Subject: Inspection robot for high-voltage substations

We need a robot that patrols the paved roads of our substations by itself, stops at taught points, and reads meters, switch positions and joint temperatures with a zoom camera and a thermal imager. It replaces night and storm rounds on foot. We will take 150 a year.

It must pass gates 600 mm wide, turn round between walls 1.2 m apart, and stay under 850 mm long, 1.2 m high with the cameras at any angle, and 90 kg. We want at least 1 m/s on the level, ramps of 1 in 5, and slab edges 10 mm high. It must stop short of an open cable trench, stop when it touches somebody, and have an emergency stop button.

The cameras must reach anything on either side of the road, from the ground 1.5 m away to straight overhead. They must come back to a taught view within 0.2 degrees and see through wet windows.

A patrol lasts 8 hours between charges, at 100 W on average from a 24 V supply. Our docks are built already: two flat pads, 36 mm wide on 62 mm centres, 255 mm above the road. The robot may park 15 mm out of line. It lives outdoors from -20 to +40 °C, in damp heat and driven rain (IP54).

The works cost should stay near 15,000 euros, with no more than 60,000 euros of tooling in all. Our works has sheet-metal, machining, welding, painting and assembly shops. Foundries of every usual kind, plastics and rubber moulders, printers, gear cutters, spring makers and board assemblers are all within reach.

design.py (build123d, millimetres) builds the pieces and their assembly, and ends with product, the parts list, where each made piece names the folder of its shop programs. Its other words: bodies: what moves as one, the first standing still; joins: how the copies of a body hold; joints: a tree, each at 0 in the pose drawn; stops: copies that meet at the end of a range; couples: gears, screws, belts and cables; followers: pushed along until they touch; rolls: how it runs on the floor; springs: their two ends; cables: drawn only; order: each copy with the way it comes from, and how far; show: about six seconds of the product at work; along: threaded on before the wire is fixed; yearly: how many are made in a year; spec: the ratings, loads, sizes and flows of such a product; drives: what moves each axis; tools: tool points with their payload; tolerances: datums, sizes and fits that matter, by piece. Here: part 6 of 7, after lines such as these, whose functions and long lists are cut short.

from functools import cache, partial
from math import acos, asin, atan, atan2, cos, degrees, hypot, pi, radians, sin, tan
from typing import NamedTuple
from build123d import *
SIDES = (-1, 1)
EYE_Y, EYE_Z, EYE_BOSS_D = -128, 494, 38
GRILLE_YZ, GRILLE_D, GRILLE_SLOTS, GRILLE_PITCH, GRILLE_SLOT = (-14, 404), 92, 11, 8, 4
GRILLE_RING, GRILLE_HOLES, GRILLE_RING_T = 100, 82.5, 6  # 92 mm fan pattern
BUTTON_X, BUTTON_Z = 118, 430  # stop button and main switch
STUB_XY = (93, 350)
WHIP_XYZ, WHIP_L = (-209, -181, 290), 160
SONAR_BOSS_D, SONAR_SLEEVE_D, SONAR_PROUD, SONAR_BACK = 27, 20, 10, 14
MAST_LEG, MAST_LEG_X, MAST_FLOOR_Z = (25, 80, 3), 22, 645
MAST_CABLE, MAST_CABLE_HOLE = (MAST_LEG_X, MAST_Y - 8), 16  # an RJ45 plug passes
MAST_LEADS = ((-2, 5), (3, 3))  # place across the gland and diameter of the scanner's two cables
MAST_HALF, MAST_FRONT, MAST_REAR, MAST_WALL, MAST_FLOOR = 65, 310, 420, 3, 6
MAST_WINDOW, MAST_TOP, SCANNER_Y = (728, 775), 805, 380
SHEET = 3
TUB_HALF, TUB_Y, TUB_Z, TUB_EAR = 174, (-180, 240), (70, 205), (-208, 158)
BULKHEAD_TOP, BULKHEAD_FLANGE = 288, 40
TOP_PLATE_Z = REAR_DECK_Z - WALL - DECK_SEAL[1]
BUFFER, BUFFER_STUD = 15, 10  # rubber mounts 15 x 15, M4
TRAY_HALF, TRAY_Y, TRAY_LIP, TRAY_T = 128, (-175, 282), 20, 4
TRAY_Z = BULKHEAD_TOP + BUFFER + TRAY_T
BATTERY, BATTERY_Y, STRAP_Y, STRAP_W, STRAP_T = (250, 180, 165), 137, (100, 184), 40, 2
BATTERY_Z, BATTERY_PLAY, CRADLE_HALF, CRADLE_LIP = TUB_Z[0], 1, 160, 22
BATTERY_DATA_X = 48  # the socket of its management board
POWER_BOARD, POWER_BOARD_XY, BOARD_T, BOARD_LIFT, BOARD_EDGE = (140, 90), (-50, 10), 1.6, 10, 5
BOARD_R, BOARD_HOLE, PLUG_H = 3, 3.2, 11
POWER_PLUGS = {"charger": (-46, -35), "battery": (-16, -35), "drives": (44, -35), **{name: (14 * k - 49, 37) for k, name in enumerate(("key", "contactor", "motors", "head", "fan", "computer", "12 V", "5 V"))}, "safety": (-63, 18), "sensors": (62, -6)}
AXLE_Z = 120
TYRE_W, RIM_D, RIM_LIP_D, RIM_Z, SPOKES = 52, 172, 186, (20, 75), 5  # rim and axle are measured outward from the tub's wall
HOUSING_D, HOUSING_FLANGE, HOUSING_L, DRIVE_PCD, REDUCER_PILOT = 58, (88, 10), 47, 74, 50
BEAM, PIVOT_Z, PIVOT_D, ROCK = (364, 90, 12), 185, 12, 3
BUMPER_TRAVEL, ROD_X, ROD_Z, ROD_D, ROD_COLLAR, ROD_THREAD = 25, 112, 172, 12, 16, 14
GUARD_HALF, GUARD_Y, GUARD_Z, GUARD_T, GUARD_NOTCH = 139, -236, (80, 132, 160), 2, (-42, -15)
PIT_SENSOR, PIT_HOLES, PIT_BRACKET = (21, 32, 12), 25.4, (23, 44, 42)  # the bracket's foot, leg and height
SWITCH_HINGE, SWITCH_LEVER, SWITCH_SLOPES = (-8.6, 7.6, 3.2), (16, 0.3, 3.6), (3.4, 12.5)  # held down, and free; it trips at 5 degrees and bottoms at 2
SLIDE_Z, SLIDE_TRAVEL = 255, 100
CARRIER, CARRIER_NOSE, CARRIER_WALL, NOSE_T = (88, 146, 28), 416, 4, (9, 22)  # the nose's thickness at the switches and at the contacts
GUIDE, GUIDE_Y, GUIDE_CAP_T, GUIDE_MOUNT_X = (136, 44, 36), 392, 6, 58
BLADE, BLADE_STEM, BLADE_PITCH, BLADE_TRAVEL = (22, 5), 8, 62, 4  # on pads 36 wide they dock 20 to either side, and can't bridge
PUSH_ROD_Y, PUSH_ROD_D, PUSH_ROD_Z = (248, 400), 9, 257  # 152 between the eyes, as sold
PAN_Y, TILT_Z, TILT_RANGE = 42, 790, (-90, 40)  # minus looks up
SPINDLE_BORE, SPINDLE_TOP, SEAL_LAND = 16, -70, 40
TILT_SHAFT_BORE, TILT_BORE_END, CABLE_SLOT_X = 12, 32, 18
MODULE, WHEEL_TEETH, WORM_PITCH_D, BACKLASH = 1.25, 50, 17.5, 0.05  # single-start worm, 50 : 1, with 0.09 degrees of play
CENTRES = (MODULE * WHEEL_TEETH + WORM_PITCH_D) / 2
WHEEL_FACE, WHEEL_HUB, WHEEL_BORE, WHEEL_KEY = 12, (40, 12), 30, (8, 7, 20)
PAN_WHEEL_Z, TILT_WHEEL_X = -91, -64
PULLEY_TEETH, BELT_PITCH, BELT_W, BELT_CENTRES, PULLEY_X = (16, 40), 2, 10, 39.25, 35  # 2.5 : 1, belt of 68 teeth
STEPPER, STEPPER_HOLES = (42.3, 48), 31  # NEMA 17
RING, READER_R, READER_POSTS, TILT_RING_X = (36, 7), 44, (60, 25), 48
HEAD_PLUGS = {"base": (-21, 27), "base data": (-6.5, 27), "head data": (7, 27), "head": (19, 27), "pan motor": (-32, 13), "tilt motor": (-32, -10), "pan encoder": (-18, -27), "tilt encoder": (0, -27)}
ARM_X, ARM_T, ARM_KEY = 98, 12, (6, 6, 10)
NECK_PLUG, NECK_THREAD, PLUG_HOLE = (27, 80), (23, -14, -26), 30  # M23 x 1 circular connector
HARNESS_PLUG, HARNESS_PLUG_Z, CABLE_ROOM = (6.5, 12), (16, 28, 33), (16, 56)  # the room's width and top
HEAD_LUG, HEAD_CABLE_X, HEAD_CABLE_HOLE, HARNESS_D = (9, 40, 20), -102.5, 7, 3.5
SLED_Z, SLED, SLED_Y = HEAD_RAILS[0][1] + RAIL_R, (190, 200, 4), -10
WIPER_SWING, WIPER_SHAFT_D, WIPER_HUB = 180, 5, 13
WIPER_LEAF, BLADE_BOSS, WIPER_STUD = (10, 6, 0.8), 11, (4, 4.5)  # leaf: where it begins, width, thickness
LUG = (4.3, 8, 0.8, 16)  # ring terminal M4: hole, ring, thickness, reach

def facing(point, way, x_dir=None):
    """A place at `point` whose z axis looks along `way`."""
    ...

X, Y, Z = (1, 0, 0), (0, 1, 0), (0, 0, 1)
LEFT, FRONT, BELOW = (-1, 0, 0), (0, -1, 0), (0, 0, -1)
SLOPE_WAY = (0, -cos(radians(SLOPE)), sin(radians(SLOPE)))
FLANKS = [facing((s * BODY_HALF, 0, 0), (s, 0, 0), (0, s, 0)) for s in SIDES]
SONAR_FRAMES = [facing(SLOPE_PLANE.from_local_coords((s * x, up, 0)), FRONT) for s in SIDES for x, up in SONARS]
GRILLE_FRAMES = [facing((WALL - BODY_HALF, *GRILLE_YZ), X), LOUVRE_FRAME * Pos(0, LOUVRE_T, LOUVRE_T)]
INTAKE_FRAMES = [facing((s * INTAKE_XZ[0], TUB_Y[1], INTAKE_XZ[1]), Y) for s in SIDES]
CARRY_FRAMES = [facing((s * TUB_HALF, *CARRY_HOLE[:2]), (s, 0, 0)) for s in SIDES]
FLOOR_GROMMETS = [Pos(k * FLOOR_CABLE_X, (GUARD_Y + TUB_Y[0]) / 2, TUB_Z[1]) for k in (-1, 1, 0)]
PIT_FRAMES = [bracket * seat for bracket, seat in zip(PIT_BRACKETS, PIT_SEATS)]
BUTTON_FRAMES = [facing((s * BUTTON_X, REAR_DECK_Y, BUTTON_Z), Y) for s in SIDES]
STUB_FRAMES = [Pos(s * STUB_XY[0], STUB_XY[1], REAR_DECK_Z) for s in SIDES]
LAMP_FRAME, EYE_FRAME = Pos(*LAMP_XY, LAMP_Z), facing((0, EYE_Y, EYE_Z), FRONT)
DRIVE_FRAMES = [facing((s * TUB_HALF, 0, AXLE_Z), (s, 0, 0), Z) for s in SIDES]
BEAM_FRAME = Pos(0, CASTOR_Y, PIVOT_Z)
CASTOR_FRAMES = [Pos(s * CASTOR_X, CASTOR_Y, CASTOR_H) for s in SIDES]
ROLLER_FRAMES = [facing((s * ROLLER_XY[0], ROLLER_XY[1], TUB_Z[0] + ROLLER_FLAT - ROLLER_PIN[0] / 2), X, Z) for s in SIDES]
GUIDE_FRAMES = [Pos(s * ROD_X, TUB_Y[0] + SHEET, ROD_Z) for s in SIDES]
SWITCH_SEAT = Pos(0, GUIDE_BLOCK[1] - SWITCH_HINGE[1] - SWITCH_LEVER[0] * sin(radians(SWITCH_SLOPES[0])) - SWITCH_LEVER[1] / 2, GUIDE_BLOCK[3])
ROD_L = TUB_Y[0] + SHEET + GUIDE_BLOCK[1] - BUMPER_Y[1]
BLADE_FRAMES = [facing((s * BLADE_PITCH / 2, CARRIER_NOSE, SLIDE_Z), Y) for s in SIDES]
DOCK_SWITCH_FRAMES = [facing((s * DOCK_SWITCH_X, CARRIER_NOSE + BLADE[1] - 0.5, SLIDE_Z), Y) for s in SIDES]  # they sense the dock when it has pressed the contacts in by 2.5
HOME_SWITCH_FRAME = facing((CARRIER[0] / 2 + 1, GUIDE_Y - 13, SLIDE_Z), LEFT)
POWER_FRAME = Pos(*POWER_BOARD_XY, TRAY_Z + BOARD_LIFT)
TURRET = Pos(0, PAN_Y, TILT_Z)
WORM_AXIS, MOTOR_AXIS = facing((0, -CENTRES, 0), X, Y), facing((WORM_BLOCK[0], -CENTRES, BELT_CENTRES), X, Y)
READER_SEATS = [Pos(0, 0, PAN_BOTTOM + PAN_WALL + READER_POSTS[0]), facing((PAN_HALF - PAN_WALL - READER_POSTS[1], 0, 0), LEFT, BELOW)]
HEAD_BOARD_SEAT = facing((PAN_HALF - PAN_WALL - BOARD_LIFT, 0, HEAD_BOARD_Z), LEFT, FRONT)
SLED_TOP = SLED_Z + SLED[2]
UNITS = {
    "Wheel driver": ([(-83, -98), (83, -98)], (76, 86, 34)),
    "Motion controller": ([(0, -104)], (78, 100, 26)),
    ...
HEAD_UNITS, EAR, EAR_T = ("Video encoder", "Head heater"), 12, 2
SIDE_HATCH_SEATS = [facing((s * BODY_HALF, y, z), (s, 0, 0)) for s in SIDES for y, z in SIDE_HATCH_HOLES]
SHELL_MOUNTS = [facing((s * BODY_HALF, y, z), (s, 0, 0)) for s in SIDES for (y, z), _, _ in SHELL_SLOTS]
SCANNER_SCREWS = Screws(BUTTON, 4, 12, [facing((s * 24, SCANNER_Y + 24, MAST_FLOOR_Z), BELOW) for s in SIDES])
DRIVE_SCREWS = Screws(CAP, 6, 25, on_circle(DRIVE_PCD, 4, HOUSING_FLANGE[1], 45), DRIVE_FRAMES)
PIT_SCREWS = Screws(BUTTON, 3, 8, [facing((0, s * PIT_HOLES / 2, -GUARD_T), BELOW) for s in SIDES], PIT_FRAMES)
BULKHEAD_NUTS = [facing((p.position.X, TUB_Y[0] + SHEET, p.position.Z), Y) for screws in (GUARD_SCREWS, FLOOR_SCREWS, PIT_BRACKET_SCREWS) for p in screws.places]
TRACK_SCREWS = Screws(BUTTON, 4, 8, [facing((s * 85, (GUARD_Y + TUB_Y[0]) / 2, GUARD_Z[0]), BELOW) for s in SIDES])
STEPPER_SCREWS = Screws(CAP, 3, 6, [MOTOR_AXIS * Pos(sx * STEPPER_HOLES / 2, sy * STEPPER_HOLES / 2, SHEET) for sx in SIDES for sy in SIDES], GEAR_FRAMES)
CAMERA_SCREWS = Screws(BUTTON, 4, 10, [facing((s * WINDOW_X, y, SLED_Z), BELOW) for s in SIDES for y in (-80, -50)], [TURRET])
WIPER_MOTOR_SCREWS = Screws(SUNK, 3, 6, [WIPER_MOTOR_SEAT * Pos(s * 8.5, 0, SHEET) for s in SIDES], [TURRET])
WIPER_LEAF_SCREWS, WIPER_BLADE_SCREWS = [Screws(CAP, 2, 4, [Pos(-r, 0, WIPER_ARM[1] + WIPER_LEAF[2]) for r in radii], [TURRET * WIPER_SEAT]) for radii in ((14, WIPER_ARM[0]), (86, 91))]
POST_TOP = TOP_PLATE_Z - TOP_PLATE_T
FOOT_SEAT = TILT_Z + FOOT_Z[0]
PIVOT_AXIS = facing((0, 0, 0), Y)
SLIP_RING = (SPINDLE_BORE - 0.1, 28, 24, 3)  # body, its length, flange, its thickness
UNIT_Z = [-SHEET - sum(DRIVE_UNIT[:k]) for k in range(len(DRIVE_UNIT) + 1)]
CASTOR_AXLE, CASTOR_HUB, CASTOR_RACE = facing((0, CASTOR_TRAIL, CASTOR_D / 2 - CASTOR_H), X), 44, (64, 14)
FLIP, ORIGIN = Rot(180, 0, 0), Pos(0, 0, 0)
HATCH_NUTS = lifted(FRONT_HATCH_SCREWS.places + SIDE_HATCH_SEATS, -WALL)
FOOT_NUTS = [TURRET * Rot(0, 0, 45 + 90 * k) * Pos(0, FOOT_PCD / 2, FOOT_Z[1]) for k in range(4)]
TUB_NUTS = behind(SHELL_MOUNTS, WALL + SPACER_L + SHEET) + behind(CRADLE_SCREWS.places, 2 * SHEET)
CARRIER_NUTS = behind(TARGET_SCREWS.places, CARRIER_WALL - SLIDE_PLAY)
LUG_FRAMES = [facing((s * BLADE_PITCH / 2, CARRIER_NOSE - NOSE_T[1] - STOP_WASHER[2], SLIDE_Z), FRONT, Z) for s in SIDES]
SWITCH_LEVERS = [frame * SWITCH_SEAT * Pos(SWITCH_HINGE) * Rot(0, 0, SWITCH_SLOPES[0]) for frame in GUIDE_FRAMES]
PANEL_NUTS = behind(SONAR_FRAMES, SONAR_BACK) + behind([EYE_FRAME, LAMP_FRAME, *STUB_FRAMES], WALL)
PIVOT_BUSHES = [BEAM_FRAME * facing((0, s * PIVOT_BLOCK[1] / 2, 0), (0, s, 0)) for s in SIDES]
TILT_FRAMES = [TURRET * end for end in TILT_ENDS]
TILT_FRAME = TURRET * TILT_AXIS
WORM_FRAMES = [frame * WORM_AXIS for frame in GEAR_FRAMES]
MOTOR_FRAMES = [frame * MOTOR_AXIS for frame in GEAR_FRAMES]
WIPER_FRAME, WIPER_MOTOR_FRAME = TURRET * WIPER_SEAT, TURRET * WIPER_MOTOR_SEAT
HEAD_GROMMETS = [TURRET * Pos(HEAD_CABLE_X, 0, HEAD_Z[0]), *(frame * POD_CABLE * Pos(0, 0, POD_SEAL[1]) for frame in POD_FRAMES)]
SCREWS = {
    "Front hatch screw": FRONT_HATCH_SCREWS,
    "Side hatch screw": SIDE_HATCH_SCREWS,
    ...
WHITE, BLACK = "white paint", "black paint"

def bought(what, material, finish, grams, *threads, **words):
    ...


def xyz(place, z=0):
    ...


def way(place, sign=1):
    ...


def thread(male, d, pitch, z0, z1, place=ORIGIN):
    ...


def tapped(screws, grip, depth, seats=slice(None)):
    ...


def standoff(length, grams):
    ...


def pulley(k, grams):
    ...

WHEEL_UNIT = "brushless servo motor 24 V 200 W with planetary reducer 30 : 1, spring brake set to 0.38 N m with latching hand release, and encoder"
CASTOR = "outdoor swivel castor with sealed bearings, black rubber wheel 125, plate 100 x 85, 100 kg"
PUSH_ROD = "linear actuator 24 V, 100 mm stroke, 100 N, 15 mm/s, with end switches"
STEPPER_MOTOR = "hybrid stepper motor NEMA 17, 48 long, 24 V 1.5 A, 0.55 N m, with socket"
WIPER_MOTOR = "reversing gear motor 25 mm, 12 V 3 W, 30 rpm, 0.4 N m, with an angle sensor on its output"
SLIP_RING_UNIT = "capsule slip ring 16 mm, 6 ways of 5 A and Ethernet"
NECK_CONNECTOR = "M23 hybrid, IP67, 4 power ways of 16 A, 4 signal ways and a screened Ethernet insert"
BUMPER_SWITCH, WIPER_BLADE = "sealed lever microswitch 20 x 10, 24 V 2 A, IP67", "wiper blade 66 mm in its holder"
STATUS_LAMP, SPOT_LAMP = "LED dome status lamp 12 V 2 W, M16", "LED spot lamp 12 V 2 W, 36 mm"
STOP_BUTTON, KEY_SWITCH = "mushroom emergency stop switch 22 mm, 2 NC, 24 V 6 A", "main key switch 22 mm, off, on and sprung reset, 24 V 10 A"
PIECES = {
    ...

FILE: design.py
    "Spindle nut": bought("bearing lock nut KM6, M30 x 1.5, self-locking", "steel", "blackened steel", 43, thread(False, WHEEL_BORE, 1.5, 0, 7)),
    "Panel nut": bought("slotted round panel nut M16x1, 20 wide, 3 thick, brass", "brass", "nickel", 3, thread(False, 16, 1, 0, 3)),
    "Button nut": bought("slotted round panel nut M22x1.5, 28 wide, 3.5 thick, brass", "brass", "nickel", 6.5, thread(False, 22, 1.5, 0, 3.5)),
    "Board standoff": standoff(BOARD_LIFT, 1.8),
    "Pan reader standoff": standoff(READER_POSTS[0], 11),
    "Tilt reader standoff": standoff(READER_POSTS[1], 4.5),
    "Rubber buffer": bought("rubber buffer mount 15 x 15 M4, two studs 10 mm", "rubber on steel plates", "black rubber", 8.2, thread(True, 4, 0.7, 0, -BUFFER_STUD), thread(True, 4, 0.7, BUFFER, BUFFER + BUFFER_STUD)),
    "Flush pull": bought("flush pull 88 x 48, white", "ABS", "white plastic", 24),
    "Tyre": bought(f"solid polyurethane tyre {2 * AXLE_Z} x {TYRE_W} for a rim of {RIM_D}", "polyurethane rubber", "black rubber", 1200),
    "Castor plate": bought(CASTOR, "zinc steel", "zinc steel", 304),
    "Castor fork": bought(CASTOR, "zinc steel", "zinc steel", 430),
    "Castor wheel": bought(CASTOR, "rubber", "black rubber", 376),
    "Nose roller": bought("black nylon wheel 50 x 20, plain bore 12, 80 kg", "pa6", "black plastic", 41),
    "Wheel reducer": bought(WHEEL_UNIT, "steel", "aluminium", 1250, *tapped(DRIVE_SCREWS, HOUSING_FLANGE[1] + SHEET, 14)),
    "Wheel motor": bought(WHEEL_UNIT, "steel", BLACK, 950),
    "Wheel brake": bought(WHEEL_UNIT, "steel", "dark grey paint", 400),
    "Wheel encoder": bought(WHEEL_UNIT, "plastic", "black plastic", 60),
    "Reducer shaft": bought(WHEEL_UNIT, "steel", "ground steel", 65),
    "Push rod case": bought(PUSH_ROD, "aluminium", "black plastic", 85),
    "Push rod": bought(PUSH_ROD, "aluminium", "aluminium", 25),
    "Stepper motor": bought(STEPPER_MOTOR, "laminated steel", BLACK, 366, *tapped(STEPPER_SCREWS._replace(frames=[ORIGIN]).seen_from(MOTOR_AXIS), SHEET, 4.5)),
    "Stepper shaft": bought(STEPPER_MOTOR, "stainless steel 303", "ground steel", 4),
    "Worm wheel": bought(
        f"throated bronze worm wheel DIN 3975, module {MODULE}, {WHEEL_TEETH} teeth, centres {CENTRES:g}, bore {WHEEL_BORE} with keyway", "phosphor bronze", "bronze", 308,
        thread(False, 5, 0.8, WHEEL_BORE / 2, WHEEL_HUB[0] / 2, facing((0, 0, -WHEEL_FACE), X)),
    ),
    "Motor pulley": pulley(0, 5),
    "Worm pulley": pulley(1, 19),
    "Timing belt": bought("timing belt round-tooth 2 mm, 10 wide, endless, 136 long, 68 teeth", "rubber", "black rubber", 2, flexible=True),
    "Wiper motor": bought(WIPER_MOTOR, "steel", "zinc steel", 100, *tapped(WIPER_MOTOR_SCREWS.seen_from(WIPER_MOTOR_FRAME), SHEET, 5)),
    "Wiper motor shaft": bought(WIPER_MOTOR, "steel", "ground steel", 2),
    "Blade holder": bought(WIPER_BLADE, "aluminium", "aluminium", 3.4, *tapped(WIPER_BLADE_SCREWS, WIPER_LEAF[2], 4)),
    "Wiper blade": bought(WIPER_BLADE, "rubber", "black rubber", 0.8),
    "Slip ring body": bought(SLIP_RING_UNIT, "plastic", "black plastic", 18),
    "Slip ring rotor": bought(SLIP_RING_UNIT, "plastic", "black plastic", 4),
    "Neck socket": bought(f"keyed panel socket {NECK_CONNECTOR}", "brass", "nickel", 55, thread(True, NECK_THREAD[0], 1, *NECK_THREAD[1:])),
    "Neck plug": bought(f"keyed cable plug {NECK_CONNECTOR}, with a gland for one cable of 8 to 12 mm", "zinc", "nickel", 95, thread(False, NECK_THREAD[0], 1, NECK_THREAD[1], NECK_THREAD[2] - 1)),
    "Harness socket": bought("keyed wire-to-wire socket, 2 x 4 ways of 3 A at 2 mm", "pa6", "white plastic", 0.8),
    "Harness plug": bought("keyed wire-to-wire plug, 2 x 4 ways of 3 A at 2 mm", "pa6", "white plastic", 0.7),
    "Encoder ring": bought("magnetic encoder ring 25 x 36 x 7", "steel and ferrite", "dark grey", 24),
    "Encoder reader": bought("absolute magnetic encoder read head 5 V, 17 bit", "plastic", "black plastic", 9),
    "Battery": bought("lithium iron phosphate battery 25.6 V 40 Ah with protection board, charge gauge on CAN, thermistor, 40 A fuse, charger-fed 80-watt heater film and a lock on charging below 5 degrees C", "cells in a steel case", "blue paint", 10600),
    "Wheel driver": bought("brushless servo driver 24 V, 10 A, 20 A peak, CAN, with brake output and inputs for ramp stop, forward inhibit and safe torque off", "aluminium", BLACK, 280),
    "Motion controller": bought("motion controller 12 V 3 W, Ethernet, CAN, RS-485, sensor inputs, and a 24 V bridge output on a supply of its own", "aluminium", "grey paint", 220),
    "Drive contactor": bought("DC contactor 24 V 50 A with mirror contact", "plastic", "black plastic", 180),
    "Safety relay": bought("configurable safety relay 24 V 2 W: two-channel inputs, monitored reset, instant and delayed outputs", "plastic", "yellow plastic", 170),
    "Inertial unit": bought("inertial measurement unit 5 V", "aluminium", "red paint", 40),
    "Wireless bridge": bought("802.11n wireless bridge 12 V 6 W", "aluminium", "grey paint", 190),
    "Network switch": bought("Ethernet switch, 8 ports, 12 V 3 W", "steel", "blue paint", 240),
    "Computer": bought("fanless industrial computer 12 V 25 W with audio amplifier", "aluminium", "dark grey paint", 1300),
    "Video encoder": bought("video encoder 24 V 4 W, with 12 V outputs for cameras and lamps, and a wiper output on a supply of its own", "aluminium", BLACK, 90),
    "Head heater": bought("demisting fan heater 24 V 14 W with thermostat and thermal fuse", "aluminium", "aluminium", 80),
    "Ground sensor": bought("ground marker sensor 12 V 1 W", "aluminium", "black plastic", 260, *tapped(TRACK_SCREWS, GUARD_T, 8)),
    "Pit sensor": bought("laser time-of-flight distance sensor 12 V 0.5 W, 1.5 m, 10 ms, IP67", "pbt", "black plastic", 18, *tapped(PIT_SCREWS, GUARD_T, PIT_SENSOR[2])),
    "Bumper switch": bought(BUMPER_SWITCH, "pbt", "black plastic", 1.6),
    "Switch lever": bought(BUMPER_SWITCH, "stainless steel 301", "stainless steel", 0.15),
    "Proximity switch": bought("inductive proximity switch M8 x 1, 12 V, senses at 2 mm", "brass", "nickel", 10, thread(True, 8, 1, 0, -30)),
    "Ultrasonic sensor": bought("ultrasonic sensor M16, 12 V", "plastic", "white plastic", 16, thread(True, 16, 1, 0, -SONAR_PROUD - SONAR_BACK - 8)),
    "Front camera": bought("wide-angle camera M16, 12 V 1 W", "aluminium", "black plastic", 30, thread(True, 16, 1, 0, -26)),
    "Status lamp base": bought(STATUS_LAMP, "plastic", "black plastic", 25, thread(True, 16, 1, 0, -14)),
    "Status lamp dome": bought(STATUS_LAMP, "polycarbonate", "#74d08c plastic", 12),
    "Stub antenna": bought("Wi-Fi stub antenna M16", "plastic", "white plastic", 35, thread(True, 16, 1, 0, -12)),
    "Whip antenna": bought("whip antenna 160 mm for the remote control, stud M8 x 1", "plastic", "black plastic", 20, thread(True, 8, 1, 0, -16)),
    "Stop button body": bought(STOP_BUTTON, "pa6", "yellow plastic", 42, thread(True, 22, 1.5, 0, -13)),
    "Stop button head": bought(STOP_BUTTON, "pa6", "red plastic", 14),
    "Key switch body": bought(KEY_SWITCH, "pa6", "black plastic", 42, thread(True, 22, 1.5, 0, -13)),
    "Key switch key": bought(KEY_SWITCH, "brass", "nickel", 15),
    "Loudspeaker": bought("weatherproof loudspeaker 92 mm, 8 ohm, 10 W", "steel", "black plastic", 200),
    "Fan": bought("exhaust fan 92 mm with finger guard, 24 V 3 W, 87 m3/h, IP55", "pbt", "black plastic", 85),
    "Filter mat": bought("washable open-cell filter mat, 90 x 6", "foam", "black rubber", 1.2),
    "Intake mat": bought("washable open-cell filter mat, round, 90 x 6", "foam", "black rubber", 1.2),
    "Intake cover": bought("slotted filter cover for the opening of a 92 mm fan", "abs", "black plastic", 38),
    "Laser scanner": bought("2D laser scanner 12 V 4 W, 270 degrees, 25 m", "aluminium", "black plastic", 330, *tapped(SCANNER_SCREWS, MAST_FLOOR, 8)),
    "Glass window": bought("stepped window 60 x 4, coated glass", "glass", "#4a5464 glass", 26),
    "Germanium window": bought("stepped window 60 x 4, hard-coated germanium", "germanium", "#66707f metal", 55),
    "Spot lamp": bought(SPOT_LAMP, "aluminium", "dark grey paint", 28),
    "Spot lamp lens": bought(SPOT_LAMP, "acrylic", "#b9b4ae plastic", 2),
    "Pod lamp": bought("infrared LED floodlight 12 V 4 W, 49 mm window", "aluminium", "#45443f plastic", 130),
    "Zoom camera": bought("30x zoom block camera 12 V 5 W", "aluminium", BLACK, 340, *tapped(CAMERA_SCREWS, SLED[2], 8, slice(2))),
    "Thermal camera": bought("thermal camera core 640 x 480 with 25 mm lens, 12 V 3 W", "aluminium", "dark grey paint", 300, *tapped(CAMERA_SCREWS, SLED[2], 8, slice(2, 4))),
    "Microphone": bought("waterproof microphone capsule 9.7 mm with lead", "aluminium", "aluminium", 0.6),
}


def nth(name, *numbers):
    return [f"{name}-{n}" for n in numbers]


def one(*names):
    return [f"{name}-1" for name in names]


def each(number, *names):
    """The copy with this number of each of the pieces."""
    return [f"{name}-{number}" for name in names]


def both(*names):
    return each(1, *names) + each(2, *names)


def share(name, part=1, parts=1):
    """All screws of a set, or those of one of the like parts that it is spread over."""
    count = len(SCREWS[name].places) // parts
    return nth(name, *range((part - 1) * count + 1, part * count + 1))


def screws_of(*names):
    return [copy for name in names for copy in share(name)]


def rings(name, ring, *numbers):
    return nth(f"{name} bearing {ring} ring", *numbers)

NUMBERED_SIDES = ((1, "left"), (2, "right"))
NUMBERED_AXES = ((1, "pan"), (2, "tilt"))
BODIES = {
    "frame": [],
    **{f"{side} wheel": each(n, "Axle", "Inner axle spacer", "Axle circlip", "Reducer shaft", "Rim", "Tyre", "Hub cap", "Hub O-ring") + rings("Axle", "inner", 2 * n - 1, 2 * n) + share("Wheel screw", n, 2) for n, side in NUMBERED_SIDES},
    "rear beam": one("Rear beam", "Pivot block") + both("Pivot bush", "Castor plate") + screws_of("Beam screw", "Castor screw"),
    **{f"{side} castor": each(n, "Castor fork") for n, side in NUMBERED_SIDES},
    **{f"{side} castor wheel": each(n, "Castor wheel") for n, side in NUMBERED_SIDES},
    **{f"{side} nose roller": each(n, "Nose roller") for n, side in NUMBERED_SIDES},
    "bumper": one("Bumper cover", "Bumper bar") + both("Bumper rod", "Bumper washer", "Stop disc") + screws_of("Bumper screw", "Rod screw", "Disc screw"),
    **{f"{side} bumper switch": each(n, "Switch lever") for n, side in NUMBERED_SIDES},
    "charging slide": one("Contact carrier", "Push rod", "Carrier nut", "Target screw") + both("Proximity switch", "Contact spring") + nth("Switch nut", 2, 3) + nth("Eye screw", 2),
    **{f"{side} contact": each(n, "Contact blade", "Contact washer", "Ring terminal", "Blade screw") for n, side in NUMBERED_SIDES},
    "turret": one("Pan housing", "Pan front cover", "Pan rear cover", "Pan front gasket", "Pan rear gasket", "Pan cap", "Pan cap O-ring", "Pan seal", "Outer pan spacer", "Slip ring rotor", "Pan-tilt board", "Wave washer")
    + both("Pan bearing outer ring", "Tilt bearing outer ring", "Tilt cap", "Tilt seal", "Worm block", "Motor plate", "Stepper motor", "Timing belt", "Encoder reader", "Pan reader standoff", "Tilt reader standoff")
    + both("Pan dowel", "Tilt dowel", "Stop pin", "Tilt cap O-ring", "Worm shim") + rings("Worm", "outer", 1, 2, 3, 4) + nth("Board standoff", 5, 6, 7, 8)
    + screws_of("Pan cap screw", "Tilt cap screw", "Pan block screw", "Tilt block screw", "Plate screw", "Stepper screw", "Reader screw", "Head board screw", "Standoff screw", "Front cover screw", "Rear cover screw"),
    **{f"{axis} worm": each(n, "Worm", "Worm pulley") + rings("Worm", "inner", 2 * n - 1, 2 * n) + nth("Pulley grub", 2 * n) for n, axis in NUMBERED_AXES},
    **{f"{axis} rotor": each(n, "Stepper shaft", "Motor pulley") + nth("Pulley grub", 2 * n - 1) for n, axis in NUMBERED_AXES},
    "head": one("Tilt shaft", "Shaft grommet", "Tilt sleeve", "Left arm", "Right arm", "Cable cover", "Arm cap", "Head housing", "Bezel", "Head cover", "Bezel gasket", "Head gasket", "Sunshield", "Faceplate", "Glass window", "Germanium window")
    + one("Camera sled", "Zoom camera", "Thermal camera", "Video encoder", "Head heater", "Microphone", "Wiper plate", "Wiper motor", "Wiper bush", "Wiper O-ring") + nth("Head grommet", 1, 2, 3)
    + each(2, "Worm wheel", "Wheel key", "Encoder ring") + both("Tilt bearing inner ring", "Arm key", "Spot lamp", "Spot lamp lens", "Pod", "Pod ring", "Pod lamp", "Pod O-ring", "Pod gasket") + one("Harness socket", "Harness plug", "Arm grommet", "Cover gasket")
    + screws_of("Hub grub", "Arm grub", "Arm screw", "Cable cover screw", "Arm cap screw", "Bezel screw", "Head cover screw", "Shield screw", "Pod screw", "Pod tip screw")
    + screws_of("Sled screw", "Camera screw", "Head unit screw", "Wiper plate screw", "Wiper motor screw"),
    "wiper": one("Wiper motor shaft", "Wiper coupling", "Wiper shaft", "Wiper arm", "Wiper grub", "Wiper nut", "Wiper leaf", "Blade holder", "Wiper blade") + screws_of("Coupling grub", "Wiper leaf screw", "Wiper blade screw"),
}  # fmt: skip


def joined(how, host, guests):
    return [[host, guest, how] for guest in guests]


JOINS = [
    *joined("weld", "Tub-1", one("Front bulkhead", "Rear bulkhead") + both("Battery strap")),
    # Clinch nuts are pressed into the bare sheet before it is welded and coated; the order sets them afterward
    *joined("press", "Tub-1", nth("Tub nut", *range(1, len(TUB_NUTS) + 1))),
    *joined("press", "Front bulkhead-1", nth("Clinch nut", *range(1, len(BULKHEAD_NUTS) + 1))),
    *joined("weld", "Tail shelf-1", one("Rear bulkhead", "Tail plate", "Shelf doubler")),
    *[join for rib in both("Shelf rib") for join in joined("weld", rib, one("Tail shelf", "Rear bulkhead", "Tail plate"))],  # fillets on their outer sides, clear of the fork
    *joined("glue", "Tub-1", both("Flank seal")),
    *joined("press", "Tub-1", both("Tub plug")),
    *joined("glue", "Tail shelf-1", one("Tail seal")),
    *joined("glue", "Nose floor-1", one("Nose seal")),
    *joined("press", "Nose floor-1", nth("Floor grommet", 1, 2, 3)),
    *joined("glue", "Guide cap-1", one("Port seal")),
    *joined("glue", "Shell-1", one("Front frame", "Red band", "Grille ring", "Louvre")),
    ["Shell-1", "Whip bracket-1", "glue"],  # bedded in sealant round its lead's hole
    *joined("glue", "Louvre-1", each(2, "Grille ring")),
    *joined("weld", "Shell-1", nth("Frame cleat", 1, 2, 3, 4, 5, 6) + both("Side frame")),  # hot gas, with a rod of the same plastic
    *joined("glue", "Front frame-1", one("Front gasket")),
    *joined("crimp", "Front frame-1", nth("Rivet nut", 1, 2, 3, 4)),
    *joined("glue", "Red band-1", one("Collar")),
    *joined("glue", "Top plate-1", one("Deck gasket")),
    *joined("glue", "Front hatch-1", one("Flush pull", "Name plate") + nth("Sonar boss", 1, 2, 3, 4)),
    *joined("glue", "Collar-1", one("Collar gasket")),
    *joined("glue", "Status lamp base-1", one("Status lamp dome")),  # as sold, like the spot lamps' lenses and the wiper's rubber
    *joined("glue", "Blade holder-1", one("Wiper blade")),
    *joined("press", "Pivot block-1", both("Pivot bush")),
    *joined("press", "Spindle-1", one("Dust ring", "Foot O-ring", "Wheel key") + both("Pan bearing inner ring")),
    *joined("glue", "Spindle-1", one("Encoder ring", "Slip ring body", "Neck socket")),  # with a retaining compound that lets go by hand
    *joined("press", "Pan cap-1", one("Pan seal", "Pan cap O-ring")),
    *joined("press", "Pan housing-1", both("Pan bearing outer ring", "Pan dowel", "Tilt dowel") + one("Tilt bearing outer ring")),  # the bearing seats are transition fits; caps, clips and nuts retain the rings
    *joined("press", "Tilt shaft-1", one("Shaft grommet") + each(2, "Wheel key") + both("Tilt bearing inner ring", "Arm key")),
    *joined("glue", "Tilt shaft-1", each(2, "Encoder ring")),
    *joined("glue", "Bezel-1", one("Faceplate", "Glass window", "Germanium window") + both("Spot lamp")),
    *joined("press", "Bezel-1", one("Wiper bush")),
    *joined("glue", "Pan housing-1", one("Pan front gasket", "Pan rear gasket")),
    *joined("glue", "Head housing-1", one("Microphone", "Bezel gasket", "Head gasket")),
    *joined("press", "Head housing-1", nth("Head grommet", 1, 2, 3)),
    ["Left arm-1", "Harness socket-1", "glue"],
    ["Left arm-1", "Arm grommet-1", "glue"],  # bedded in sealant
    ["Cable cover-1", "Cover gasket-1", "glue"],
    ["Harness socket-1", "Harness plug-1", "press"],
]
for n in (1, 2):
    JOINS += [
        *joined("glue", f"Battery strap-{n}", each(n, "Battery pad")),
        *joined("glue", f"Side frame-{n}", each(n, "Side gasket")),
        *joined("crimp", f"Side frame-{n}", nth("Rivet nut", *range(4 * n + 1, 4 * n + 5))),
        *joined("glue", f"Side hatch-{n}", each(n + 1, "Flush pull")),
        *joined("press", f"Drive housing-{n}", rings("Axle", "outer", 2 * n - 1, 2 * n) + each(n, "Axle seal")),
        *joined("press", f"Axle-{n}", rings("Axle", "inner", 2 * n - 1, 2 * n)),
        *joined("press", f"Rim-{n}", each(n, "Tyre", "Hub O-ring")),
        *joined("press", f"Hub cap-{n}", each(n, "Hub O-ring")),
        *joined("press", f"Worm block-{n}", rings("Worm", "outer", 2 * n - 1, 2 * n)),
        *joined("press", f"Worm-{n}", rings("Worm", "inner", 2 * n - 1, 2 * n)),
        *joined("press", f"Tilt cap-{n}", each(n, "Tilt seal", "Stop pin")),
        *joined("glue", f"Pod ring-{n}", each(n, "Pod lamp")),
        *joined("glue", f"Pod-{n}", each(n, "Pod gasket")),
        *joined("glue", f"Spot lamp-{n}", each(n, "Spot lamp lens")),
    ]


def hinge(name, on, place, moves=None, axis=None, **words):
    return {"name": name, "type": "hinge", "on": on, "moves": moves or name, "at": xyz(place), "axis": axis or way(place), **words}


JOINTS = [
    *[hinge(f"{side} wheel", "frame", DRIVE_FRAMES[n - 1], axis=X) for n, side in NUMBERED_SIDES],
    hinge("beam rock", "frame", BEAM_FRAME * PIVOT_AXIS, "rear beam", range=[-ROCK, ROCK], holds_by="load"),
    *[hinge(f"{side} castor", "rear beam", CASTOR_FRAMES[n - 1]) for n, side in NUMBERED_SIDES],
    *[hinge(f"{side} castor wheel", f"{side} castor", CASTOR_FRAMES[n - 1] * CASTOR_AXLE) for n, side in NUMBERED_SIDES],
    *[hinge(f"{side} nose roller", "frame", ROLLER_FRAMES[n - 1]) for n, side in NUMBERED_SIDES],
    {"name": "bumper", "type": "slide", "on": "frame", "moves": "bumper", "at": [0, TUB_Y[0], ROD_Z], "axis": Y, "range": [0, BUMPER_TRAVEL]},
    *[hinge(f"{side} bumper switch", "frame", SWITCH_LEVERS[n - 1], range=[0, round(SWITCH_SLOPES[1] - SWITCH_SLOPES[0], 1)]) for n, side in NUMBERED_SIDES],
    {"name": "charging slide", "type": "slide", "on": "frame", "moves": "charging slide", "at": [0, GUIDE_Y, SLIDE_Z], "axis": Y, "range": [0, SLIDE_TRAVEL]},
    *[{"name": f"{side} contact", "type": "slide", "on": "charging slide", "moves": f"{side} contact", "at": xyz(BLADE_FRAMES[n - 1]), "axis": FRONT, "range": [0, BLADE_TRAVEL]} for n, side in NUMBERED_SIDES],
    hinge("pan", "frame", TURRET, "turret"),  # endless, through the slip ring
    hinge("tilt", "turret", TILT_FRAME, "head", range=list(TILT_RANGE)),
    *[hinge(f"{axis} worm", "turret", WORM_FRAMES[n - 1]) for n, axis in NUMBERED_AXES],
    *[hinge(f"{axis} rotor", "turret", MOTOR_FRAMES[n - 1]) for n, axis in NUMBERED_AXES],
    hinge("wiper", "head", WIPER_FRAME, axis=Y, range=[0, WIPER_SWING]),
]


# ---------------------------------------------------------------- order of assembly
def put(copies, direction=Z, travel=30):
    return {"put": copies, "from": list(direction), "travel": travel}


def put_by(copies, *path):
    return {"put": copies, "path": [list(move) for move in path]}


def singly(copies, direction=Z, travel=30):
    return [put([copy], direction, travel) for copy in copies]


def fit(name, places, travel, numbers=None, sign=1):
    """Each copy comes along the z axis of its place; those that come the same way share a step."""
    steps = {}
    for n in numbers or range(1, len(places) + 1):
        steps.setdefault(tuple(way(places[n - 1], sign)), []).append(f"{name}-{n}")
    return [put(copies, direction, travel) for direction, copies in steps.items()]


def drive_in(name, part=1, parts=1, clear=0):
    numbers = [int(copy.rsplit("-", 1)[1]) for copy in share(name, part, parts)]
    return fit(name, SCREWS[name].places, SCREWS[name].length + clear, numbers)


def group(name, first, *steps):
    return {"group": name, "steps": [{"put": first}, *steps]}


def bearing(name, n):
    return rings(name, "outer", n) + rings(name, "inner", n)


def wheel_steps(n, side):
    out, inward = way(DRIVE_FRAMES[n - 1]), way(DRIVE_FRAMES[n - 1], -1)
    return [
        put_by(each(n, "Wheel reducer", "Wheel motor", "Wheel brake", "Wheel encoder", "Reducer shaft"), [35 * v for v in inward], (0, 0, 250)),
        group(
            f"{side} hub", each(n, "Drive housing"),
            put(bearing("Axle", 2 * n - 1), out, 45), *singly(each(n, "Inner axle spacer", "Outer axle spacer"), out, 35), put(bearing("Axle", 2 * n), out),
            *singly(each(n, "Housing circlip", "Axle seal"), out, 12), put(each(n, "Axle"), out, 50), put(each(n, "Axle circlip"), inward, 10),
        ),
        put([f"@{side} hub"], out, 40), *drive_in("Drive screw", n, 2),
        group(f"{side} rim", each(n, "Rim"), put(each(n, "Tyre"), out, 60)),
        put([f"@{side} rim"], out, 60), *drive_in("Wheel screw", n, 2),
        group(f"{side} cap", each(n, "Hub cap"), put(each(n, "Hub O-ring"), inward, 6)), put([f"@{side} cap"], out, 10),
    ]  # fmt: skip


def worm_drive(n, axis):
    along, back = way(WORM_FRAMES[n - 1]), way(WORM_FRAMES[n - 1], -1)
    return group(
        f"{axis} drive", each(n, "Worm block"),
        put(bearing("Worm", 2 * n - 1), along, 62), put(each(n, "Worm"), along, 62), put(bearing("Worm", 2 * n), along, 35), *singly(each(n, "Worm shim", "Motor plate"), along), *drive_in("Plate screw", n, 2),
        put(each(n, "Stepper motor", "Stepper shaft"), back, 60), *drive_in("Stepper screw", n, 2), put(each(n, "Motor pulley", "Worm pulley"), along, 25), *drive_in("Pulley grub", n, 2),
        {"put": each(n, "Timing belt"), "in_place": "wound"},  # it is looped over both pulleys while the motor is loose in its slots
    )  # fmt: skip


def reader(n, axis):
    return group(f"{axis} reader", each(n, "Encoder reader"), put(both(f"{axis.title()} reader standoff"), way(READER_SEATS[n - 1], -1), 10), *drive_in("Reader screw", n, 2))


def hatch_frame(name, n, nuts, out):
    return group(f"{name.lower()} frame {n}", each(n, f"{name} frame"), *fit("Rivet nut", HATCH_NUTS, 20, nuts), put(each(n, f"{name} gasket"), out, 10))


def pod_steps(n):
    return [
        group(f"pod lamp {n}", each(n, "Pod ring"), put(each(n, "Pod O-ring"), Y, 10), put(each(n, "Pod lamp"), Y, 15)),
        group(f"pod {n}", each(n, "Pod"), put(each(n, "Pod gasket"), way(TILT_FRAMES[n - 1], -1), 10), put([f"@pod lamp {n}"], FRONT, 50), *drive_in("Pod tip screw", n, 2)),
        put([f"@pod {n}"], way(TILT_FRAMES[n - 1]), 10), *drive_in("Pod screw", n, 2),  # while the housing is open at both ends
    ]  # fmt: skip


INTO_TURRET = (0, 120, 0)  # the way out through the pan housing's rear opening
CHASSIS_ORDER = [
    {"put": one("Tub")}, *singly(one("Front bulkhead", "Rear bulkhead") + both("Battery strap"), Z, 200),
    group("shelf", one("Tail shelf"), put(one("Shelf doubler")), put(both("Shelf rib"), BELOW, 50)), *singly(["@shelf", "Tail plate-1"], Y),
    *fit("Tub nut", TUB_NUTS, 5), *fit("Clinch nut", BULKHEAD_NUTS, 5), put(both("Battery pad"), BELOW, 200),
    *fit("Flank seal", FLANKS, 30), put(one("Tail seal"), Z, 90), *fit("Tub plug", CARRY_FRAMES, 10),
    *fit("Intake mat", INTAKE_FRAMES, 10), *fit("Intake cover", INTAKE_FRAMES, 10), *drive_in("Intake screw"),
    *wheel_steps(1, "left"), *wheel_steps(2, "right"),
    *[step for n in (1, 2) for step in (group(f"nose roller {n}", each(n, "Roller pin"), put(each(n, "Nose roller"), X, 45)), put([f"@nose roller {n}"], BELOW))],
    put_by(screws_of("Roller screw"), (0, 0, 40), (0, 40, 0), (0, 0, 220)),
    group(
        "rear axle", one("Pivot block"), *fit("Pivot bush", PIVOT_BUSHES, 15), put(one("Pivot fork"), Z, 40), put(one("Pivot pin"), FRONT, 70), put(one("Pivot circlip"), Y, 8),
        put(one("Rear beam"), BELOW), *drive_in("Beam screw"), *[put(each(n, "Castor plate", "Castor fork", "Castor wheel"), BELOW) for n in (1, 2)], *drive_in("Castor screw"),
    ),
    put(["@rear axle"], BELOW, 140), *drive_in("Fork screw"),
    put_by(both("Bumper guide"), (0, 2, 0), (0, 0, 30), (0, 45, 0), (0, 0, 150)), *drive_in("Guide screw"),
    group("guard", one("Sensor guard"), put(one("Ground sensor"), Z, 80), *drive_in("Ground sensor screw")),
    put(["@guard"], FRONT, 40), *drive_in("Guard screw"),
    *[step for n in (1, 2) for step in (group(f"pit sensor {n}", each(n, "Pit bracket"), *fit("Pit sensor", PIT_FRAMES, 10, [n]), *drive_in("Pit sensor screw", n, 2)), put([f"@pit sensor {n}"], FRONT, 70))],
    *drive_in("Pit bracket screw"),
    group("nose floor", one("Nose floor"), put(nth("Floor grommet", 1, 2, 3), Z, 10)), put(["@nose floor"], FRONT, 40), *drive_in("Floor screw"), put(one("Nose seal"), Z, 90),
    group("bumper", one("Bumper bar"), put(both("Bumper rod"), Y), *drive_in("Rod screw"), put(one("Bumper cover"), FRONT, 50), put(both("Bumper washer"), FRONT, 12), *drive_in("Bumper screw"), put(both("Bumper spring"), Y, ROD_L)),
    put(["@bumper"], FRONT, 140), put(both("Stop disc"), Y, 10), *drive_in("Disc screw"), *[put_by(each(n, "Bumper switch", "Switch lever"), (0, -3, 0), (0, 0, 40)) for n in (1, 2)],
    *drive_in("Switch screw", clear=40),
    put(nth("Rubber buffer", 1, 2, 3, 4), Z, 12), put(nth("Buffer nut", 1, 2, 3, 4), BELOW, 8),
    group(
        "charging slide", one("Contact carrier"), put(both("Proximity switch"), Y, 35), put(nth("Switch nut", 2, 3), Y, 10), put(both("Contact spring"), Y, 15), put(both("Contact blade"), Y),
        put(both("Contact washer"), FRONT, 5), put(both("Ring terminal"), FRONT, 5), *drive_in("Blade screw"), *drive_in("Target screw"),
        *fit("Carrier nut", CARRIER_NUTS, 6), put(one("Push rod case", "Push rod"), Z), put(one("Anchor post"), BELOW), *drive_in("Eye screw"),
        put(one("Slide guide"), BELOW, 40), *singly(["Proximity switch-3", "Switch nut-1"], X), put(one("Guide cap"), Z, 10), *drive_in("Slide screw"), put(nth("Rubber buffer", 5, 6), BELOW, 12),
    ),
    put_by(["@charging slide"], (0, 0, 11), (0, 60, 0), (0, 0, 80)), put_by(nth("Buffer nut", 5, 6), (0, 0, -8), (0, -110, 0), (0, 0, -150)), *drive_in("Anchor screw"), put(one("Port seal"), Y),
    put(nth("Long post", 1, 2, 3, 4) + both("Short post"), Z, 250), *drive_in("Post foot screw"),
    group(
        "electronics", one("Electronics tray"), put(both("Wheel driver") + one("Motion controller", "Drive contactor", "Safety relay", "Inertial unit", "Wireless bridge", "Network switch", "Computer")), *drive_in("Unit screw"),
        put(nth("Board standoff", 1, 2, 3, 4)), *drive_in("Power foot screw"), put(one("Power board")), *drive_in("Power board screw"),
    ),
    put(["@electronics"], Z, 200), put(nth("Buffer nut", 7, 8, 9, 10), Z, 8),
    group("pedestal", one("Top plate"), put(one("Column")), *drive_in("Column screw"), put(each(2, "Mast gland"), BELOW)),
    put(["@pedestal"]), *drive_in("Post head screw"), put(one("Deck gasket"), Z, 10), put(nth("Mast sleeve", 1, 2, 3, 4), Z, 10),
]  # fmt: skip
BODY_ORDER = [
    group(
        "shell", one("Shell"),
        hatch_frame("Front", 1, (1, 2, 3, 4), SLOPE_WAY), put_by(["@front frame 1"], (0, 60, -30), (0, 0, -400)),
        *[put_by(nth("Frame cleat", *numbers), (-s * 10, 30, -10), (0, 0, -400)) for s, numbers in zip(SIDES, ((1, 2, 3), (4, 5, 6)))],
        *[step for n, s in zip((1, 2), SIDES) for step in (hatch_frame("Side", n, range(4 * n + 1, 4 * n + 5), (s, 0, 0)), put_by([f"@side frame {n}"], (-s * 8, 0, 0), (0, 0, -400)))],
        put(one("Louvre"), LEFT, 10), *fit("Grille ring", GRILLE_FRAMES, 10), put(one("Loudspeaker"), X, 10), *singly(one("Filter mat", "Fan"), LEFT, 10), *drive_in("Grille screw", clear=40),
        put(one("Front camera"), FRONT), put(one("Status lamp base", "Status lamp dome")), put(both("Stub antenna")), *fit("Panel nut", PANEL_NUTS, 24, (5, 6, 7, 8)),
        put(one("Stop button body", "Stop button head"), Y, 50), put(one("Key switch body", "Key switch key"), Y, 50), put(both("Button nut"), FRONT, 48),
        put(one("Whip bracket"), LEFT), *drive_in("Whip screw"), put(one("Whip antenna"), Z, 20),
    ),
    put(["@shell"], Z, 480), put(nth("Spacer", 1, 2, 3, 4), BELOW, 60), *fit("Shell bush", SHELL_MOUNTS, 10), *drive_in("Shell screw"), put(nth("Spacer", 5, 6), Y), put(one("Rear bumper"), Y, 60), *drive_in("Rear bumper screw"),
    *singly(one("Red band", "Collar", "Collar gasket"), Z, 80),
    group(
        "mast", one("Mast foot"), put(both("Mast leg")), *drive_in("Leg foot screw"), put(one("Mast head")), *drive_in("Leg head screw"), put(one("Mast gland"), Z, 130), put(one("Laser scanner"), Z, 130), *drive_in("Scanner screw"),
        put(one("Mast cap"), Z, 110), *drive_in("Mast cap screw"), put(one("Mast plate"), FRONT), *drive_in("Mast plate screw"),
    ),
    put(["@mast"]), *drive_in("Mast screw", clear=40),
]  # fmt: skip
TURRET_ORDER = [
    group(
        "turret", one("Pan housing"),
        group("pan cap", one("Pan cap"), *singly(one("Pan seal", "Pan cap O-ring"), Z, 10)),
        group(
            "spindle", one("Spindle"), *singly(["Dust ring-1", "@pan cap"], Z, 95), put(bearing("Pan", 1), Z, 70), *singly(one("Inner pan spacer", "Outer pan spacer"), Z, 60), put(bearing("Pan", 2), Z, 55),
            put(one("Wheel key"), LEFT, 10),
        ),
        put(["@spindle"], BELOW, 80), *drive_in("Pan cap screw"),
        put_by(one("Worm wheel"), (0, 0, 45), INTO_TURRET), put_by(one("Spindle nut"), (0, 0, 20), INTO_TURRET), put_by(one("Encoder ring"), (0, 0, 20), INTO_TURRET),
        put_by(one("Slip ring body", "Slip ring rotor"), (0, 0, 35), INTO_TURRET),
        worm_drive(2, "tilt"), put_by(["@tilt drive"], (1, 0, 0), (0, 100, 0)), put(both("Tilt dowel"), LEFT, 20), *drive_in("Tilt block screw"),
        group("pan-tilt board", one("Pan-tilt board"), put(nth("Board standoff", 5, 6, 7, 8), X, 10), *drive_in("Head board screw")),
        reader(1, "pan"), reader(2, "tilt"), put(["@pan-tilt board"], Y, 100), put_by(["@pan reader"], (0, 0, 2), (0, -100, 0)), put(["@tilt reader"], FRONT, 100), *drive_in("Standoff screw"),
        put_by(nth("Worm wheel", 2), (0, 0, 5.8), (0, -120, 0)),
        group("tilt shaft", one("Tilt shaft"), put(one("Shaft grommet"), LEFT, 25), put(nth("Wheel key", 2), Y, 10), *singly(["Encoder ring-2", "Tilt sleeve-1"], X, 65)),
        put(["@tilt shaft"], X, 200), *drive_in("Hub grub"),
        *[step for n in (1, 2) for step in (
            put(bearing("Tilt", n), way(TILT_FRAMES[n - 1]), 35), *singly(one("Wave washer") if n == 2 else [], X),
            group(f"tilt cap {n}", each(n, "Tilt cap"), *singly(each(n, "Tilt seal", "Tilt cap O-ring"), way(TILT_FRAMES[n - 1], -1), 10), put(each(n, "Stop pin"), way(TILT_FRAMES[n - 1]), 10)),
            put([f"@tilt cap {n}"], way(TILT_FRAMES[n - 1])),
        )],
        *drive_in("Tilt cap screw"),
        worm_drive(1, "pan"), put(["@pan drive"], FRONT, 60), put(both("Pan dowel"), BELOW, 50), *drive_in("Pan block screw"),
        put(both("Arm key"), Y, 10), put(one("Left arm"), LEFT, 15), put(one("Right arm"), X, 15), *drive_in("Arm grub"), put(one("Harness socket"), LEFT, 10), *singly(one("Neck socket", "Foot O-ring"), BELOW, 15),
        *singly(one("Pan front gasket", "Pan front cover"), FRONT, 40), *drive_in("Front cover screw"), *singly(one("Pan rear gasket", "Pan rear cover"), Y), *drive_in("Rear cover screw"),
        put(one("Head base"), BELOW, 40), *[put_by(nth("Foot nut", n), (0, 0, 2), (4 * place.position.X, 4 * (place.position.Y - PAN_Y), 0)) for n, place in enumerate(FOOT_NUTS, 1)], *drive_in("Foot bolt"),
        put(one("Neck plug"), BELOW),  # drawn up out of the column on its lead's loop, and locked while the unit is held above it
    ),
    put(["@turret"], Z, 100), *drive_in("Base screw"),
]  # fmt: skip
HEAD_ORDER = [
    group(
        "head", one("Head housing"), put(one("Microphone"), Z, 10), *fit("Head grommet", HEAD_GROMMETS, 10), *pod_steps(1), *pod_steps(2),
        group(
            "bezel", one("Bezel"), put(one("Glass window", "Germanium window"), FRONT, 10), put(one("Faceplate"), FRONT, 10), *[put(each(n, "Spot lamp", "Spot lamp lens"), FRONT) for n in (1, 2)],
            put(one("Wiper bush"), FRONT, 20),
            group(
                "wiper drive", one("Wiper plate"), put(one("Wiper motor", "Wiper motor shaft"), Y, 15), *drive_in("Wiper motor screw"),
                *singly(one("Wiper coupling", "Wiper shaft"), FRONT, 10), *drive_in("Coupling grub"),
            ),
            put(["@wiper drive"], Y, 45), *drive_in("Wiper plate screw"),  # the bush centres the drive before its screws are tightened
            put(one("Wiper O-ring"), FRONT, 20),  # it passes the thread and the flat before it is squeezed
            group("wiper", one("Wiper arm"), put(one("Wiper leaf"), FRONT, 10), *drive_in("Wiper leaf screw"), put(one("Blade holder", "Wiper blade"), Y, 10), *drive_in("Wiper blade screw")),
            put(["@wiper"], FRONT, 15), *drive_in("Wiper grub"), put(one("Wiper nut"), FRONT, 10),
        ),
        put(one("Bezel gasket"), FRONT, 10), put(["@bezel"], FRONT, 80), *drive_in("Bezel screw", clear=220),
        group("sled", one("Camera sled"), put(one("Zoom camera", "Thermal camera", "Video encoder", "Head heater")), *drive_in("Camera screw"), *drive_in("Head unit screw")),
        put(["@sled"], Y, 240), *drive_in("Sled screw"), *singly(one("Head gasket", "Head cover"), Y), *drive_in("Head cover screw"), put(one("Sunshield")), *drive_in("Shield screw"),
    ),
    put(["@head"]), *drive_in("Arm screw"), put_by(one("Harness plug"), (0, 0, 7), (-20, 0, 0)), put(one("Arm grommet"), LEFT, 15),
    group("cable cover", one("Cable cover"), put(one("Cover gasket"), X, 10)), put(["@cable cover"], LEFT, 10), *drive_in("Cable cover screw"), put(one("Arm cap"), X, 10), *drive_in("Arm cap screw"),
]  # fmt: skip
CLOSING_ORDER = [
    # The finished robot stands clamped on trestles for this, as it does when the battery is changed, and a lifting table carries the pack.
    group("battery", one("Battery cradle"), put(one("Battery"))), put(["@battery"], BELOW, 200), *drive_in("Cradle screw"),
    group(
        "front hatch", one("Front hatch"), put(one("Flush pull", "Name plate"), SLOPE_WAY), put(nth("Sonar boss", 1, 2, 3, 4), FRONT), put(nth("Ultrasonic sensor", 1, 2, 3, 4), FRONT, 40),
        put(nth("Panel nut", 1, 2, 3, 4), Y, 12),
    ),
    put(["@front hatch"], SLOPE_WAY, 50), *drive_in("Front hatch screw"),
    *[step for n, s in zip((1, 2), SIDES) for step in (group(f"side hatch {n}", each(n, "Side hatch"), put(each(n + 1, "Flush pull"), (s, 0, 0))), put([f"@side hatch {n}"], (s, 0, 0)))],
    *fit("Hatch washer", SIDE_HATCH_SEATS, 10), *drive_in("Side hatch screw"),
]  # fmt: skip

# ---------------------------------------------------------------- cables
def cable(d, body, *corners, finish="black rubber"):
    """A run through corners, bent at each to a little over three diameters."""
    corners = [Vector(*c) for c in corners]
    ways = [(b - a).normalized() for a, b in zip(corners, corners[1:])]
    marks = [(corners[0], ways[0])]
    for corner, before, after in zip(corners[1:], ways, ways[1:]):
        reach = 3.3 * d * tan(radians(before.get_angle(after)) / 2)
        marks += [(corner - before * reach, before), (corner + after * reach, after)]
    marks.append((corners[-1], ways[-1]))
    shift = TURRET.position if body in ("turret", "head") else Vector()
    return {"d": d, "finish": finish, "through": [[body, [round(v, 2) for v in p + shift], [round(v, 3) for v in w]] for p, w in marks]}


def spliced(first, *others):
    return {**first, "through": [mark for run in (first, *others) for mark in run["through"]]}


def socket(name, across=0, copy=0):
    (x, y), (_, length, height) = UNITS[name][0][copy], UNITS[name][1]
    return (x + across, y - length / 2 + 8, (SLED_TOP if name in HEAD_UNITS else TRAY_Z) + height)


def plug(name):
    return xyz(POWER_FRAME * Pos(POWER_PLUGS[name]), BOARD_T + PLUG_H)


def head_plug(name):
    """From a plug of the pan-tilt board to where its lead turns."""
    return [xyz(HEAD_BOARD_SEAT * Pos(HEAD_PLUGS[name]), BOARD_T + z) for z in (7, 21)]


def down_to(end, z):
    return [(end[0], end[1], z), end]


def over(start, end, z):
    return [*down_to(start, z)[::-1], *down_to(end, z)]

def body_cables():
    low, mid, high, beside = TRAY_Z + 58, TRAY_Z + 84, TRAY_Z + 110, TRAY_HALF + 12
    battery, under = (0, BATTERY_Y - BATTERY[1] / 2 + 15, BATTERY_Z + BATTERY[2] + 14), BULKHEAD_TOP - 6
    controller, switch, safety = [partial(socket, name) for name in ("Motion controller", "Network switch", "Safety relay")]
    ports = [switch(14 * k - 43) for k in range(8)]
    stop, key = [xyz(frame, -47) for frame in BUTTON_FRAMES]
    eye, lamp, ground = xyz(EYE_FRAME, -26), xyz(LAMP_FRAME, -14), (0, TRACK_SCREWS.seats[0].position.Y, GUARD_Z[0] + GUARD_T + 28)
    whip, slip_ring, neck = xyz(Pos(WHIP_XYZ), -16), TILT_Z + SPINDLE_TOP - SLIP_RING[1], FOOT_SEAT - NECK_PLUG[1]
    boot = (-70, 130, POST_TOP - 28)
    in_mast = ((SCANNER_Y - 19, MAST_FLOOR_Z + 52), (MAST_CABLE[1], MAST_FLOOR_Z + 52), (MAST_CABLE[1], mid - 10))
    mast = lambda across, d, z: (d, *[(MAST_CABLE[0] + across, *yz) for yz in in_mast], (105 + across, 330, low), (105 + across, 280, z))  # with a drip loop beside the charging slide
    bumper = [xyz(frame * SWITCH_SEAT * Pos(0.8, -7), 4.8) for frame in GUIDE_FRAMES]
    runs = [
        (8, *down_to(battery, under)[::-1], (0, -110, under), (-70, -110, under), (-70, 5, under), (-beside, 5, under), (-beside, 5, low + 4), *down_to(plug("battery"), low + 4)),  # its loop lets the battery down
        (4, *down_to((BATTERY_DATA_X, *battery[1:]), under)[::-1], (BATTERY_DATA_X, -110, under), (95, -110, under), (95, 5, under), (beside, 5, under), (beside, 5, low + 14), *down_to(controller(-13), low + 14)),  # CAN, with a like loop
        (7, *over(plug("drives"), socket("Drive contactor", -10), mid)),
        (3, *over(safety(-14), socket("Drive contactor", 12), mid)),  # coil and mirror contact
        (3, *over(socket("Drive contactor", 7), plug("contactor"), mid)),
        (2.5, *over(plug("safety"), safety(-10), mid)),
        (3, *over(safety(-6), controller(25), high)),
        (2.5, *over(plug("motors"), controller(-25), low)),
        (4, *over(plug("computer"), socket("Computer", -20), mid)),
        (3, *over(plug("12 V"), controller(-28), mid)),
        (3, *over(plug("12 V"), socket("Wireless bridge", -30), low)),
        (3, *over(plug("12 V"), switch(-57), low)),
        (2.5, *over(plug("5 V"), socket("Inertial unit", -6), mid)),
        (3, *over(socket("Inertial unit", 6), controller(28), low)),
        (5, *over(ports[0], socket("Wireless bridge", 30), low)),
        (5, *over(ports[1], socket("Computer", 20), mid)),
        (5, *over(ports[2], controller(22), high)),
        # One hybrid cable goes up the column to the neck's plug, with a loop that pays out 200. Its four tails part in a shrunk boot:
        # supply and motor supply, each with its own return of 0.75 mm2, Ethernet, and the RS-485 line that commands pan and tilt.
        (10, (0, PAN_Y, neck), (0, PAN_Y, boot[2]), (0, boot[1] + 100, boot[2]), (boot[0], boot[1] + 100, boot[2]), boot),
        *[(d, boot, (boot[0], boot[1] - 25, boot[2]), *down_to(end, high)) for d, end in ((4, plug("head")), (4, plug("motors")), (5, ports[3]), (3, controller(13)))],
        (7, (0, PAN_Y, FOOT_SEAT + 12), (0, PAN_Y, slip_ring)),  # the cores go on from the neck's socket to the slip ring
        # scanner and front camera: Ethernet and 12 V each
        (*mast(*MAST_LEADS[0], high), *down_to(ports[4], high)),
        (*mast(*MAST_LEADS[1], high + 10), *down_to(plug("sensors"), high + 10)),
        (4, (-2, *eye[1:]), (-2, eye[1] + 27, EYE_Z), (-2, eye[1] + 27, high), *down_to(ports[5], high)),
        (2.5, (3, *eye[1:]), (3, eye[1] + 27, EYE_Z), (3, eye[1] + 27, high + 10), *down_to(plug("sensors"), high + 10)),
        (3, *over(lamp, (16, -70, high), TOP_PLATE_Z + 11)[:3], (16, -70, high), *down_to(controller(16), high)),
        (3, ground, (0, ground[1], TRAY_Z + 14), (0, ground[1] + 30, low - 8), *down_to(controller(0), low - 8)),
        (4, stop, (stop[0], stop[1] - 110, BUTTON_Z), *down_to(safety(-2), BUTTON_Z)),  # both channels
        (4, key, (key[0], key[1] - 110, BUTTON_Z), *down_to(plug("key"), BUTTON_Z)),
        (2.5, (key[0] + 6, *key[1:]), (key[0] + 6, key[1] - 110, BUTTON_Z), *down_to(safety(14), BUTTON_Z)),  # reset
        (2.5, *over(*bumper, ROD_Z + 50)),
        (2.5, *down_to(bumper[1], ROD_Z + 60)[::-1], (beside, -100, ROD_Z + 60), (beside, -100, mid), (beside - 20, -85, mid), *down_to(safety(10), mid)),
        (2.5, xyz(GRILLE_FRAMES[1], GRILLE_RING_T + 23), xyz(GRILLE_FRAMES[1], GRILLE_RING_T + 47), *down_to(plug("fan"), GRILLE_YZ[1])),
        (2.5, xyz(GRILLE_FRAMES[0], GRILLE_RING_T + 34), (20 - TRAY_HALF, *GRILLE_YZ), *down_to(socket("Computer", -70), GRILLE_YZ[1])),
        (1.8, whip, (*whip[:2], whip[2] - 7), (-TUB_HALF - 6, whip[1], whip[2] - 7), (-TUB_HALF - 6, whip[1], TRAY_Z + 44), (-beside - 24, 60, TRAY_Z + 30), *down_to(socket("Wireless bridge", -40), TRAY_Z + 44)),
    ]
    for n, s in enumerate(SIDES):
        motor = xyz(DRIVE_FRAMES[n] * Pos(42, 0), UNIT_Z[2] + 16)
        low_sonar, high_sonar = [xyz(frame, -SONAR_BACK - 8) for frame in SONAR_FRAMES[2 * n : 2 * n + 2]]
        pit, (x, y, _) = [xyz(PIT_FRAMES[n] * Pos(-3, -s * (PIT_SENSOR[1] / 2 + up)), PIT_SENSOR[2] / 2) for up in (0, 10)], FLOOR_GROMMETS[n].position
        runs += [
            (3, *pit, (x, y, ROD_Z), (x, y, TRAY_Z + 14), (s * beside, y + 30, low), *down_to(controller(s * 2.5), low)),
            (6, *over(socket("Drive contactor", 2), socket("Wheel driver", 0, n), mid)),
            (8, *down_to(motor, motor[2] + 40)[::-1], (s * beside, -35, motor[2] + 40), (s * beside, -35, low + 8), *down_to(socket("Wheel driver", s * 20, n), low + 8)),
            (4, *over(controller(s * 32), socket("Wheel driver", -s * 15, n), low)),
            (3, *over(safety(4 + 2 * s), socket("Wheel driver", -s * 25, n), high)),  # ramp stop, forward inhibit, torque off
            (3, low_sonar, (low_sonar[0], low_sonar[1] + 22, low_sonar[2]), (low_sonar[0], low_sonar[1] + 22, low - 12), *down_to(controller(s * 5), low - 12)),
            (3, high_sonar, (high_sonar[0], high_sonar[1] + 25, high_sonar[2]), *down_to(controller(s * 10), mid)),
            (3, *down_to(xyz(STUB_FRAMES[n], -12), high)[::-1], (s * STUB_XY[0], TUB_Y[1], high), *down_to(socket("Wireless bridge", s * 10), high)),
        ]
    home, rod_motor = xyz(HOME_SWITCH_FRAME, -30), (21, PUSH_ROD_Y[0] + 11, PUSH_ROD_Z)
    runs += [
        (2.5, home, (beside, *home[1:]), (beside, home[1], low + 12), *down_to(controller(-16), low + 12)),
        (2.5, rod_motor, (beside, *rod_motor[1:]), (beside, rod_motor[1] + 30, PUSH_ROD_Z), (beside, rod_motor[1] + 30, mid), *down_to(controller(-22), mid)),
    ]
    cables = [cable(d, "frame", *corners) for d, *corners in runs]
    tail = CARRIER_NOSE - CARRIER[1]
    for s, (n, side) in zip(SIDES, NUMBERED_SIDES):
        lug, dock = xyz(LUG_FRAMES[n - 1] * Pos(LUG[3] / 2, 0), LUG[3] / 2), xyz(DOCK_SWITCH_FRAMES[n - 1], -30)
        loop = lambda d, z, end: cable(d, "frame", (s * 90, tail - 6, z), (s * 90, tail + 80, z), (s * beside, tail + 80, z), (s * beside, tail + 80, mid), *down_to(end, mid))
        cables += [
            spliced(cable(3, f"{side} contact", lug, (lug[0], lug[1] - 10, lug[2])), cable(3, "charging slide", (lug[0], tail + 30, lug[2]), (lug[0], tail + 2, lug[2])), loop(3, lug[2], plug("charger"))),
            spliced(cable(2.5, "charging slide", dock, (dock[0], dock[1] - 15, SLIDE_Z), (s * 26, dock[1] - 45, SLIDE_Z), (s * 26, tail + 2, SLIDE_Z)), loop(2.5, SLIDE_Z, controller(s * 19))),
        ]
    return cables


def turret_cables():
    side, wall, groove = STEPPER[0] / 2, -ARM_X - ARM_T - 4, HEAD_CABLE_X
    tilt_motor, pan_motor = TILT_WHEEL_X + BELT_CENTRES + side, side - CENTRES
    runs = [
        (3, (2, 0, SPINDLE_TOP + 5), (2, 0, SPINDLE_TOP + 18), (30, 16, SPINDLE_TOP + 18), *head_plug("base")[::-1]),
        (2.5, (-2, 0, SPINDLE_TOP + 5), (-2, 0, SPINDLE_TOP + 15), (30, 6, SPINDLE_TOP + 15), *head_plug("base data")[::-1]),
        (2.5, (8, pan_motor, -CENTRES), (8, 22, -CENTRES), (30, 22, -72), *head_plug("pan motor")[::-1]),
        (2.5, (tilt_motor, -8, -32), (20, -8, -32), (20, 28, -56), (20, 28, -87), *head_plug("tilt motor")[::-1]),
        (2.5, (READER_R - 8, 10, -76), (READER_R - 8, 22, -76), (READER_R - 8, 22, -104), *head_plug("pan encoder")[::-1]),
        (2.5, (54, 10, -38), (54, 24, -38), (54, 24, -102), (54, 0, -102), *head_plug("tilt encoder")[::-1]),
    ]
    # The harness is threaded from the arm: its two board plugs, 10 x 4.5 at most, pass the shaft's bore and slot one behind the other.
    in_shaft = cable(HARNESS_D, "head", (CABLE_SLOT_X + 9, 18, 0), (CABLE_SLOT_X, 0, 0), (wall, 0, 0), (wall, 0, HARNESS_PLUG_Z[0]))
    harness = [spliced(cable(d, "turret", *head_plug(name), (36, 0, -48), (30, 22, -30)), in_shaft) for name, d in (("head", HARNESS_D), ("head data", 2.5))]  # in one sheath
    # The head's own lead goes in through its grommet with bare ferrules, to the encoder's terminal plug, before the head is closed.
    lead = cable(HARNESS_D, "head", (wall, 0, HARNESS_PLUG_Z[2]), (wall, 0, 37), (groove, 0, 53), (groove, 0, 160), *down_to(socket("Video encoder", -22), 160))
    return [cable(d, "turret", *corners) for d, *corners in runs] + [*harness, lead]
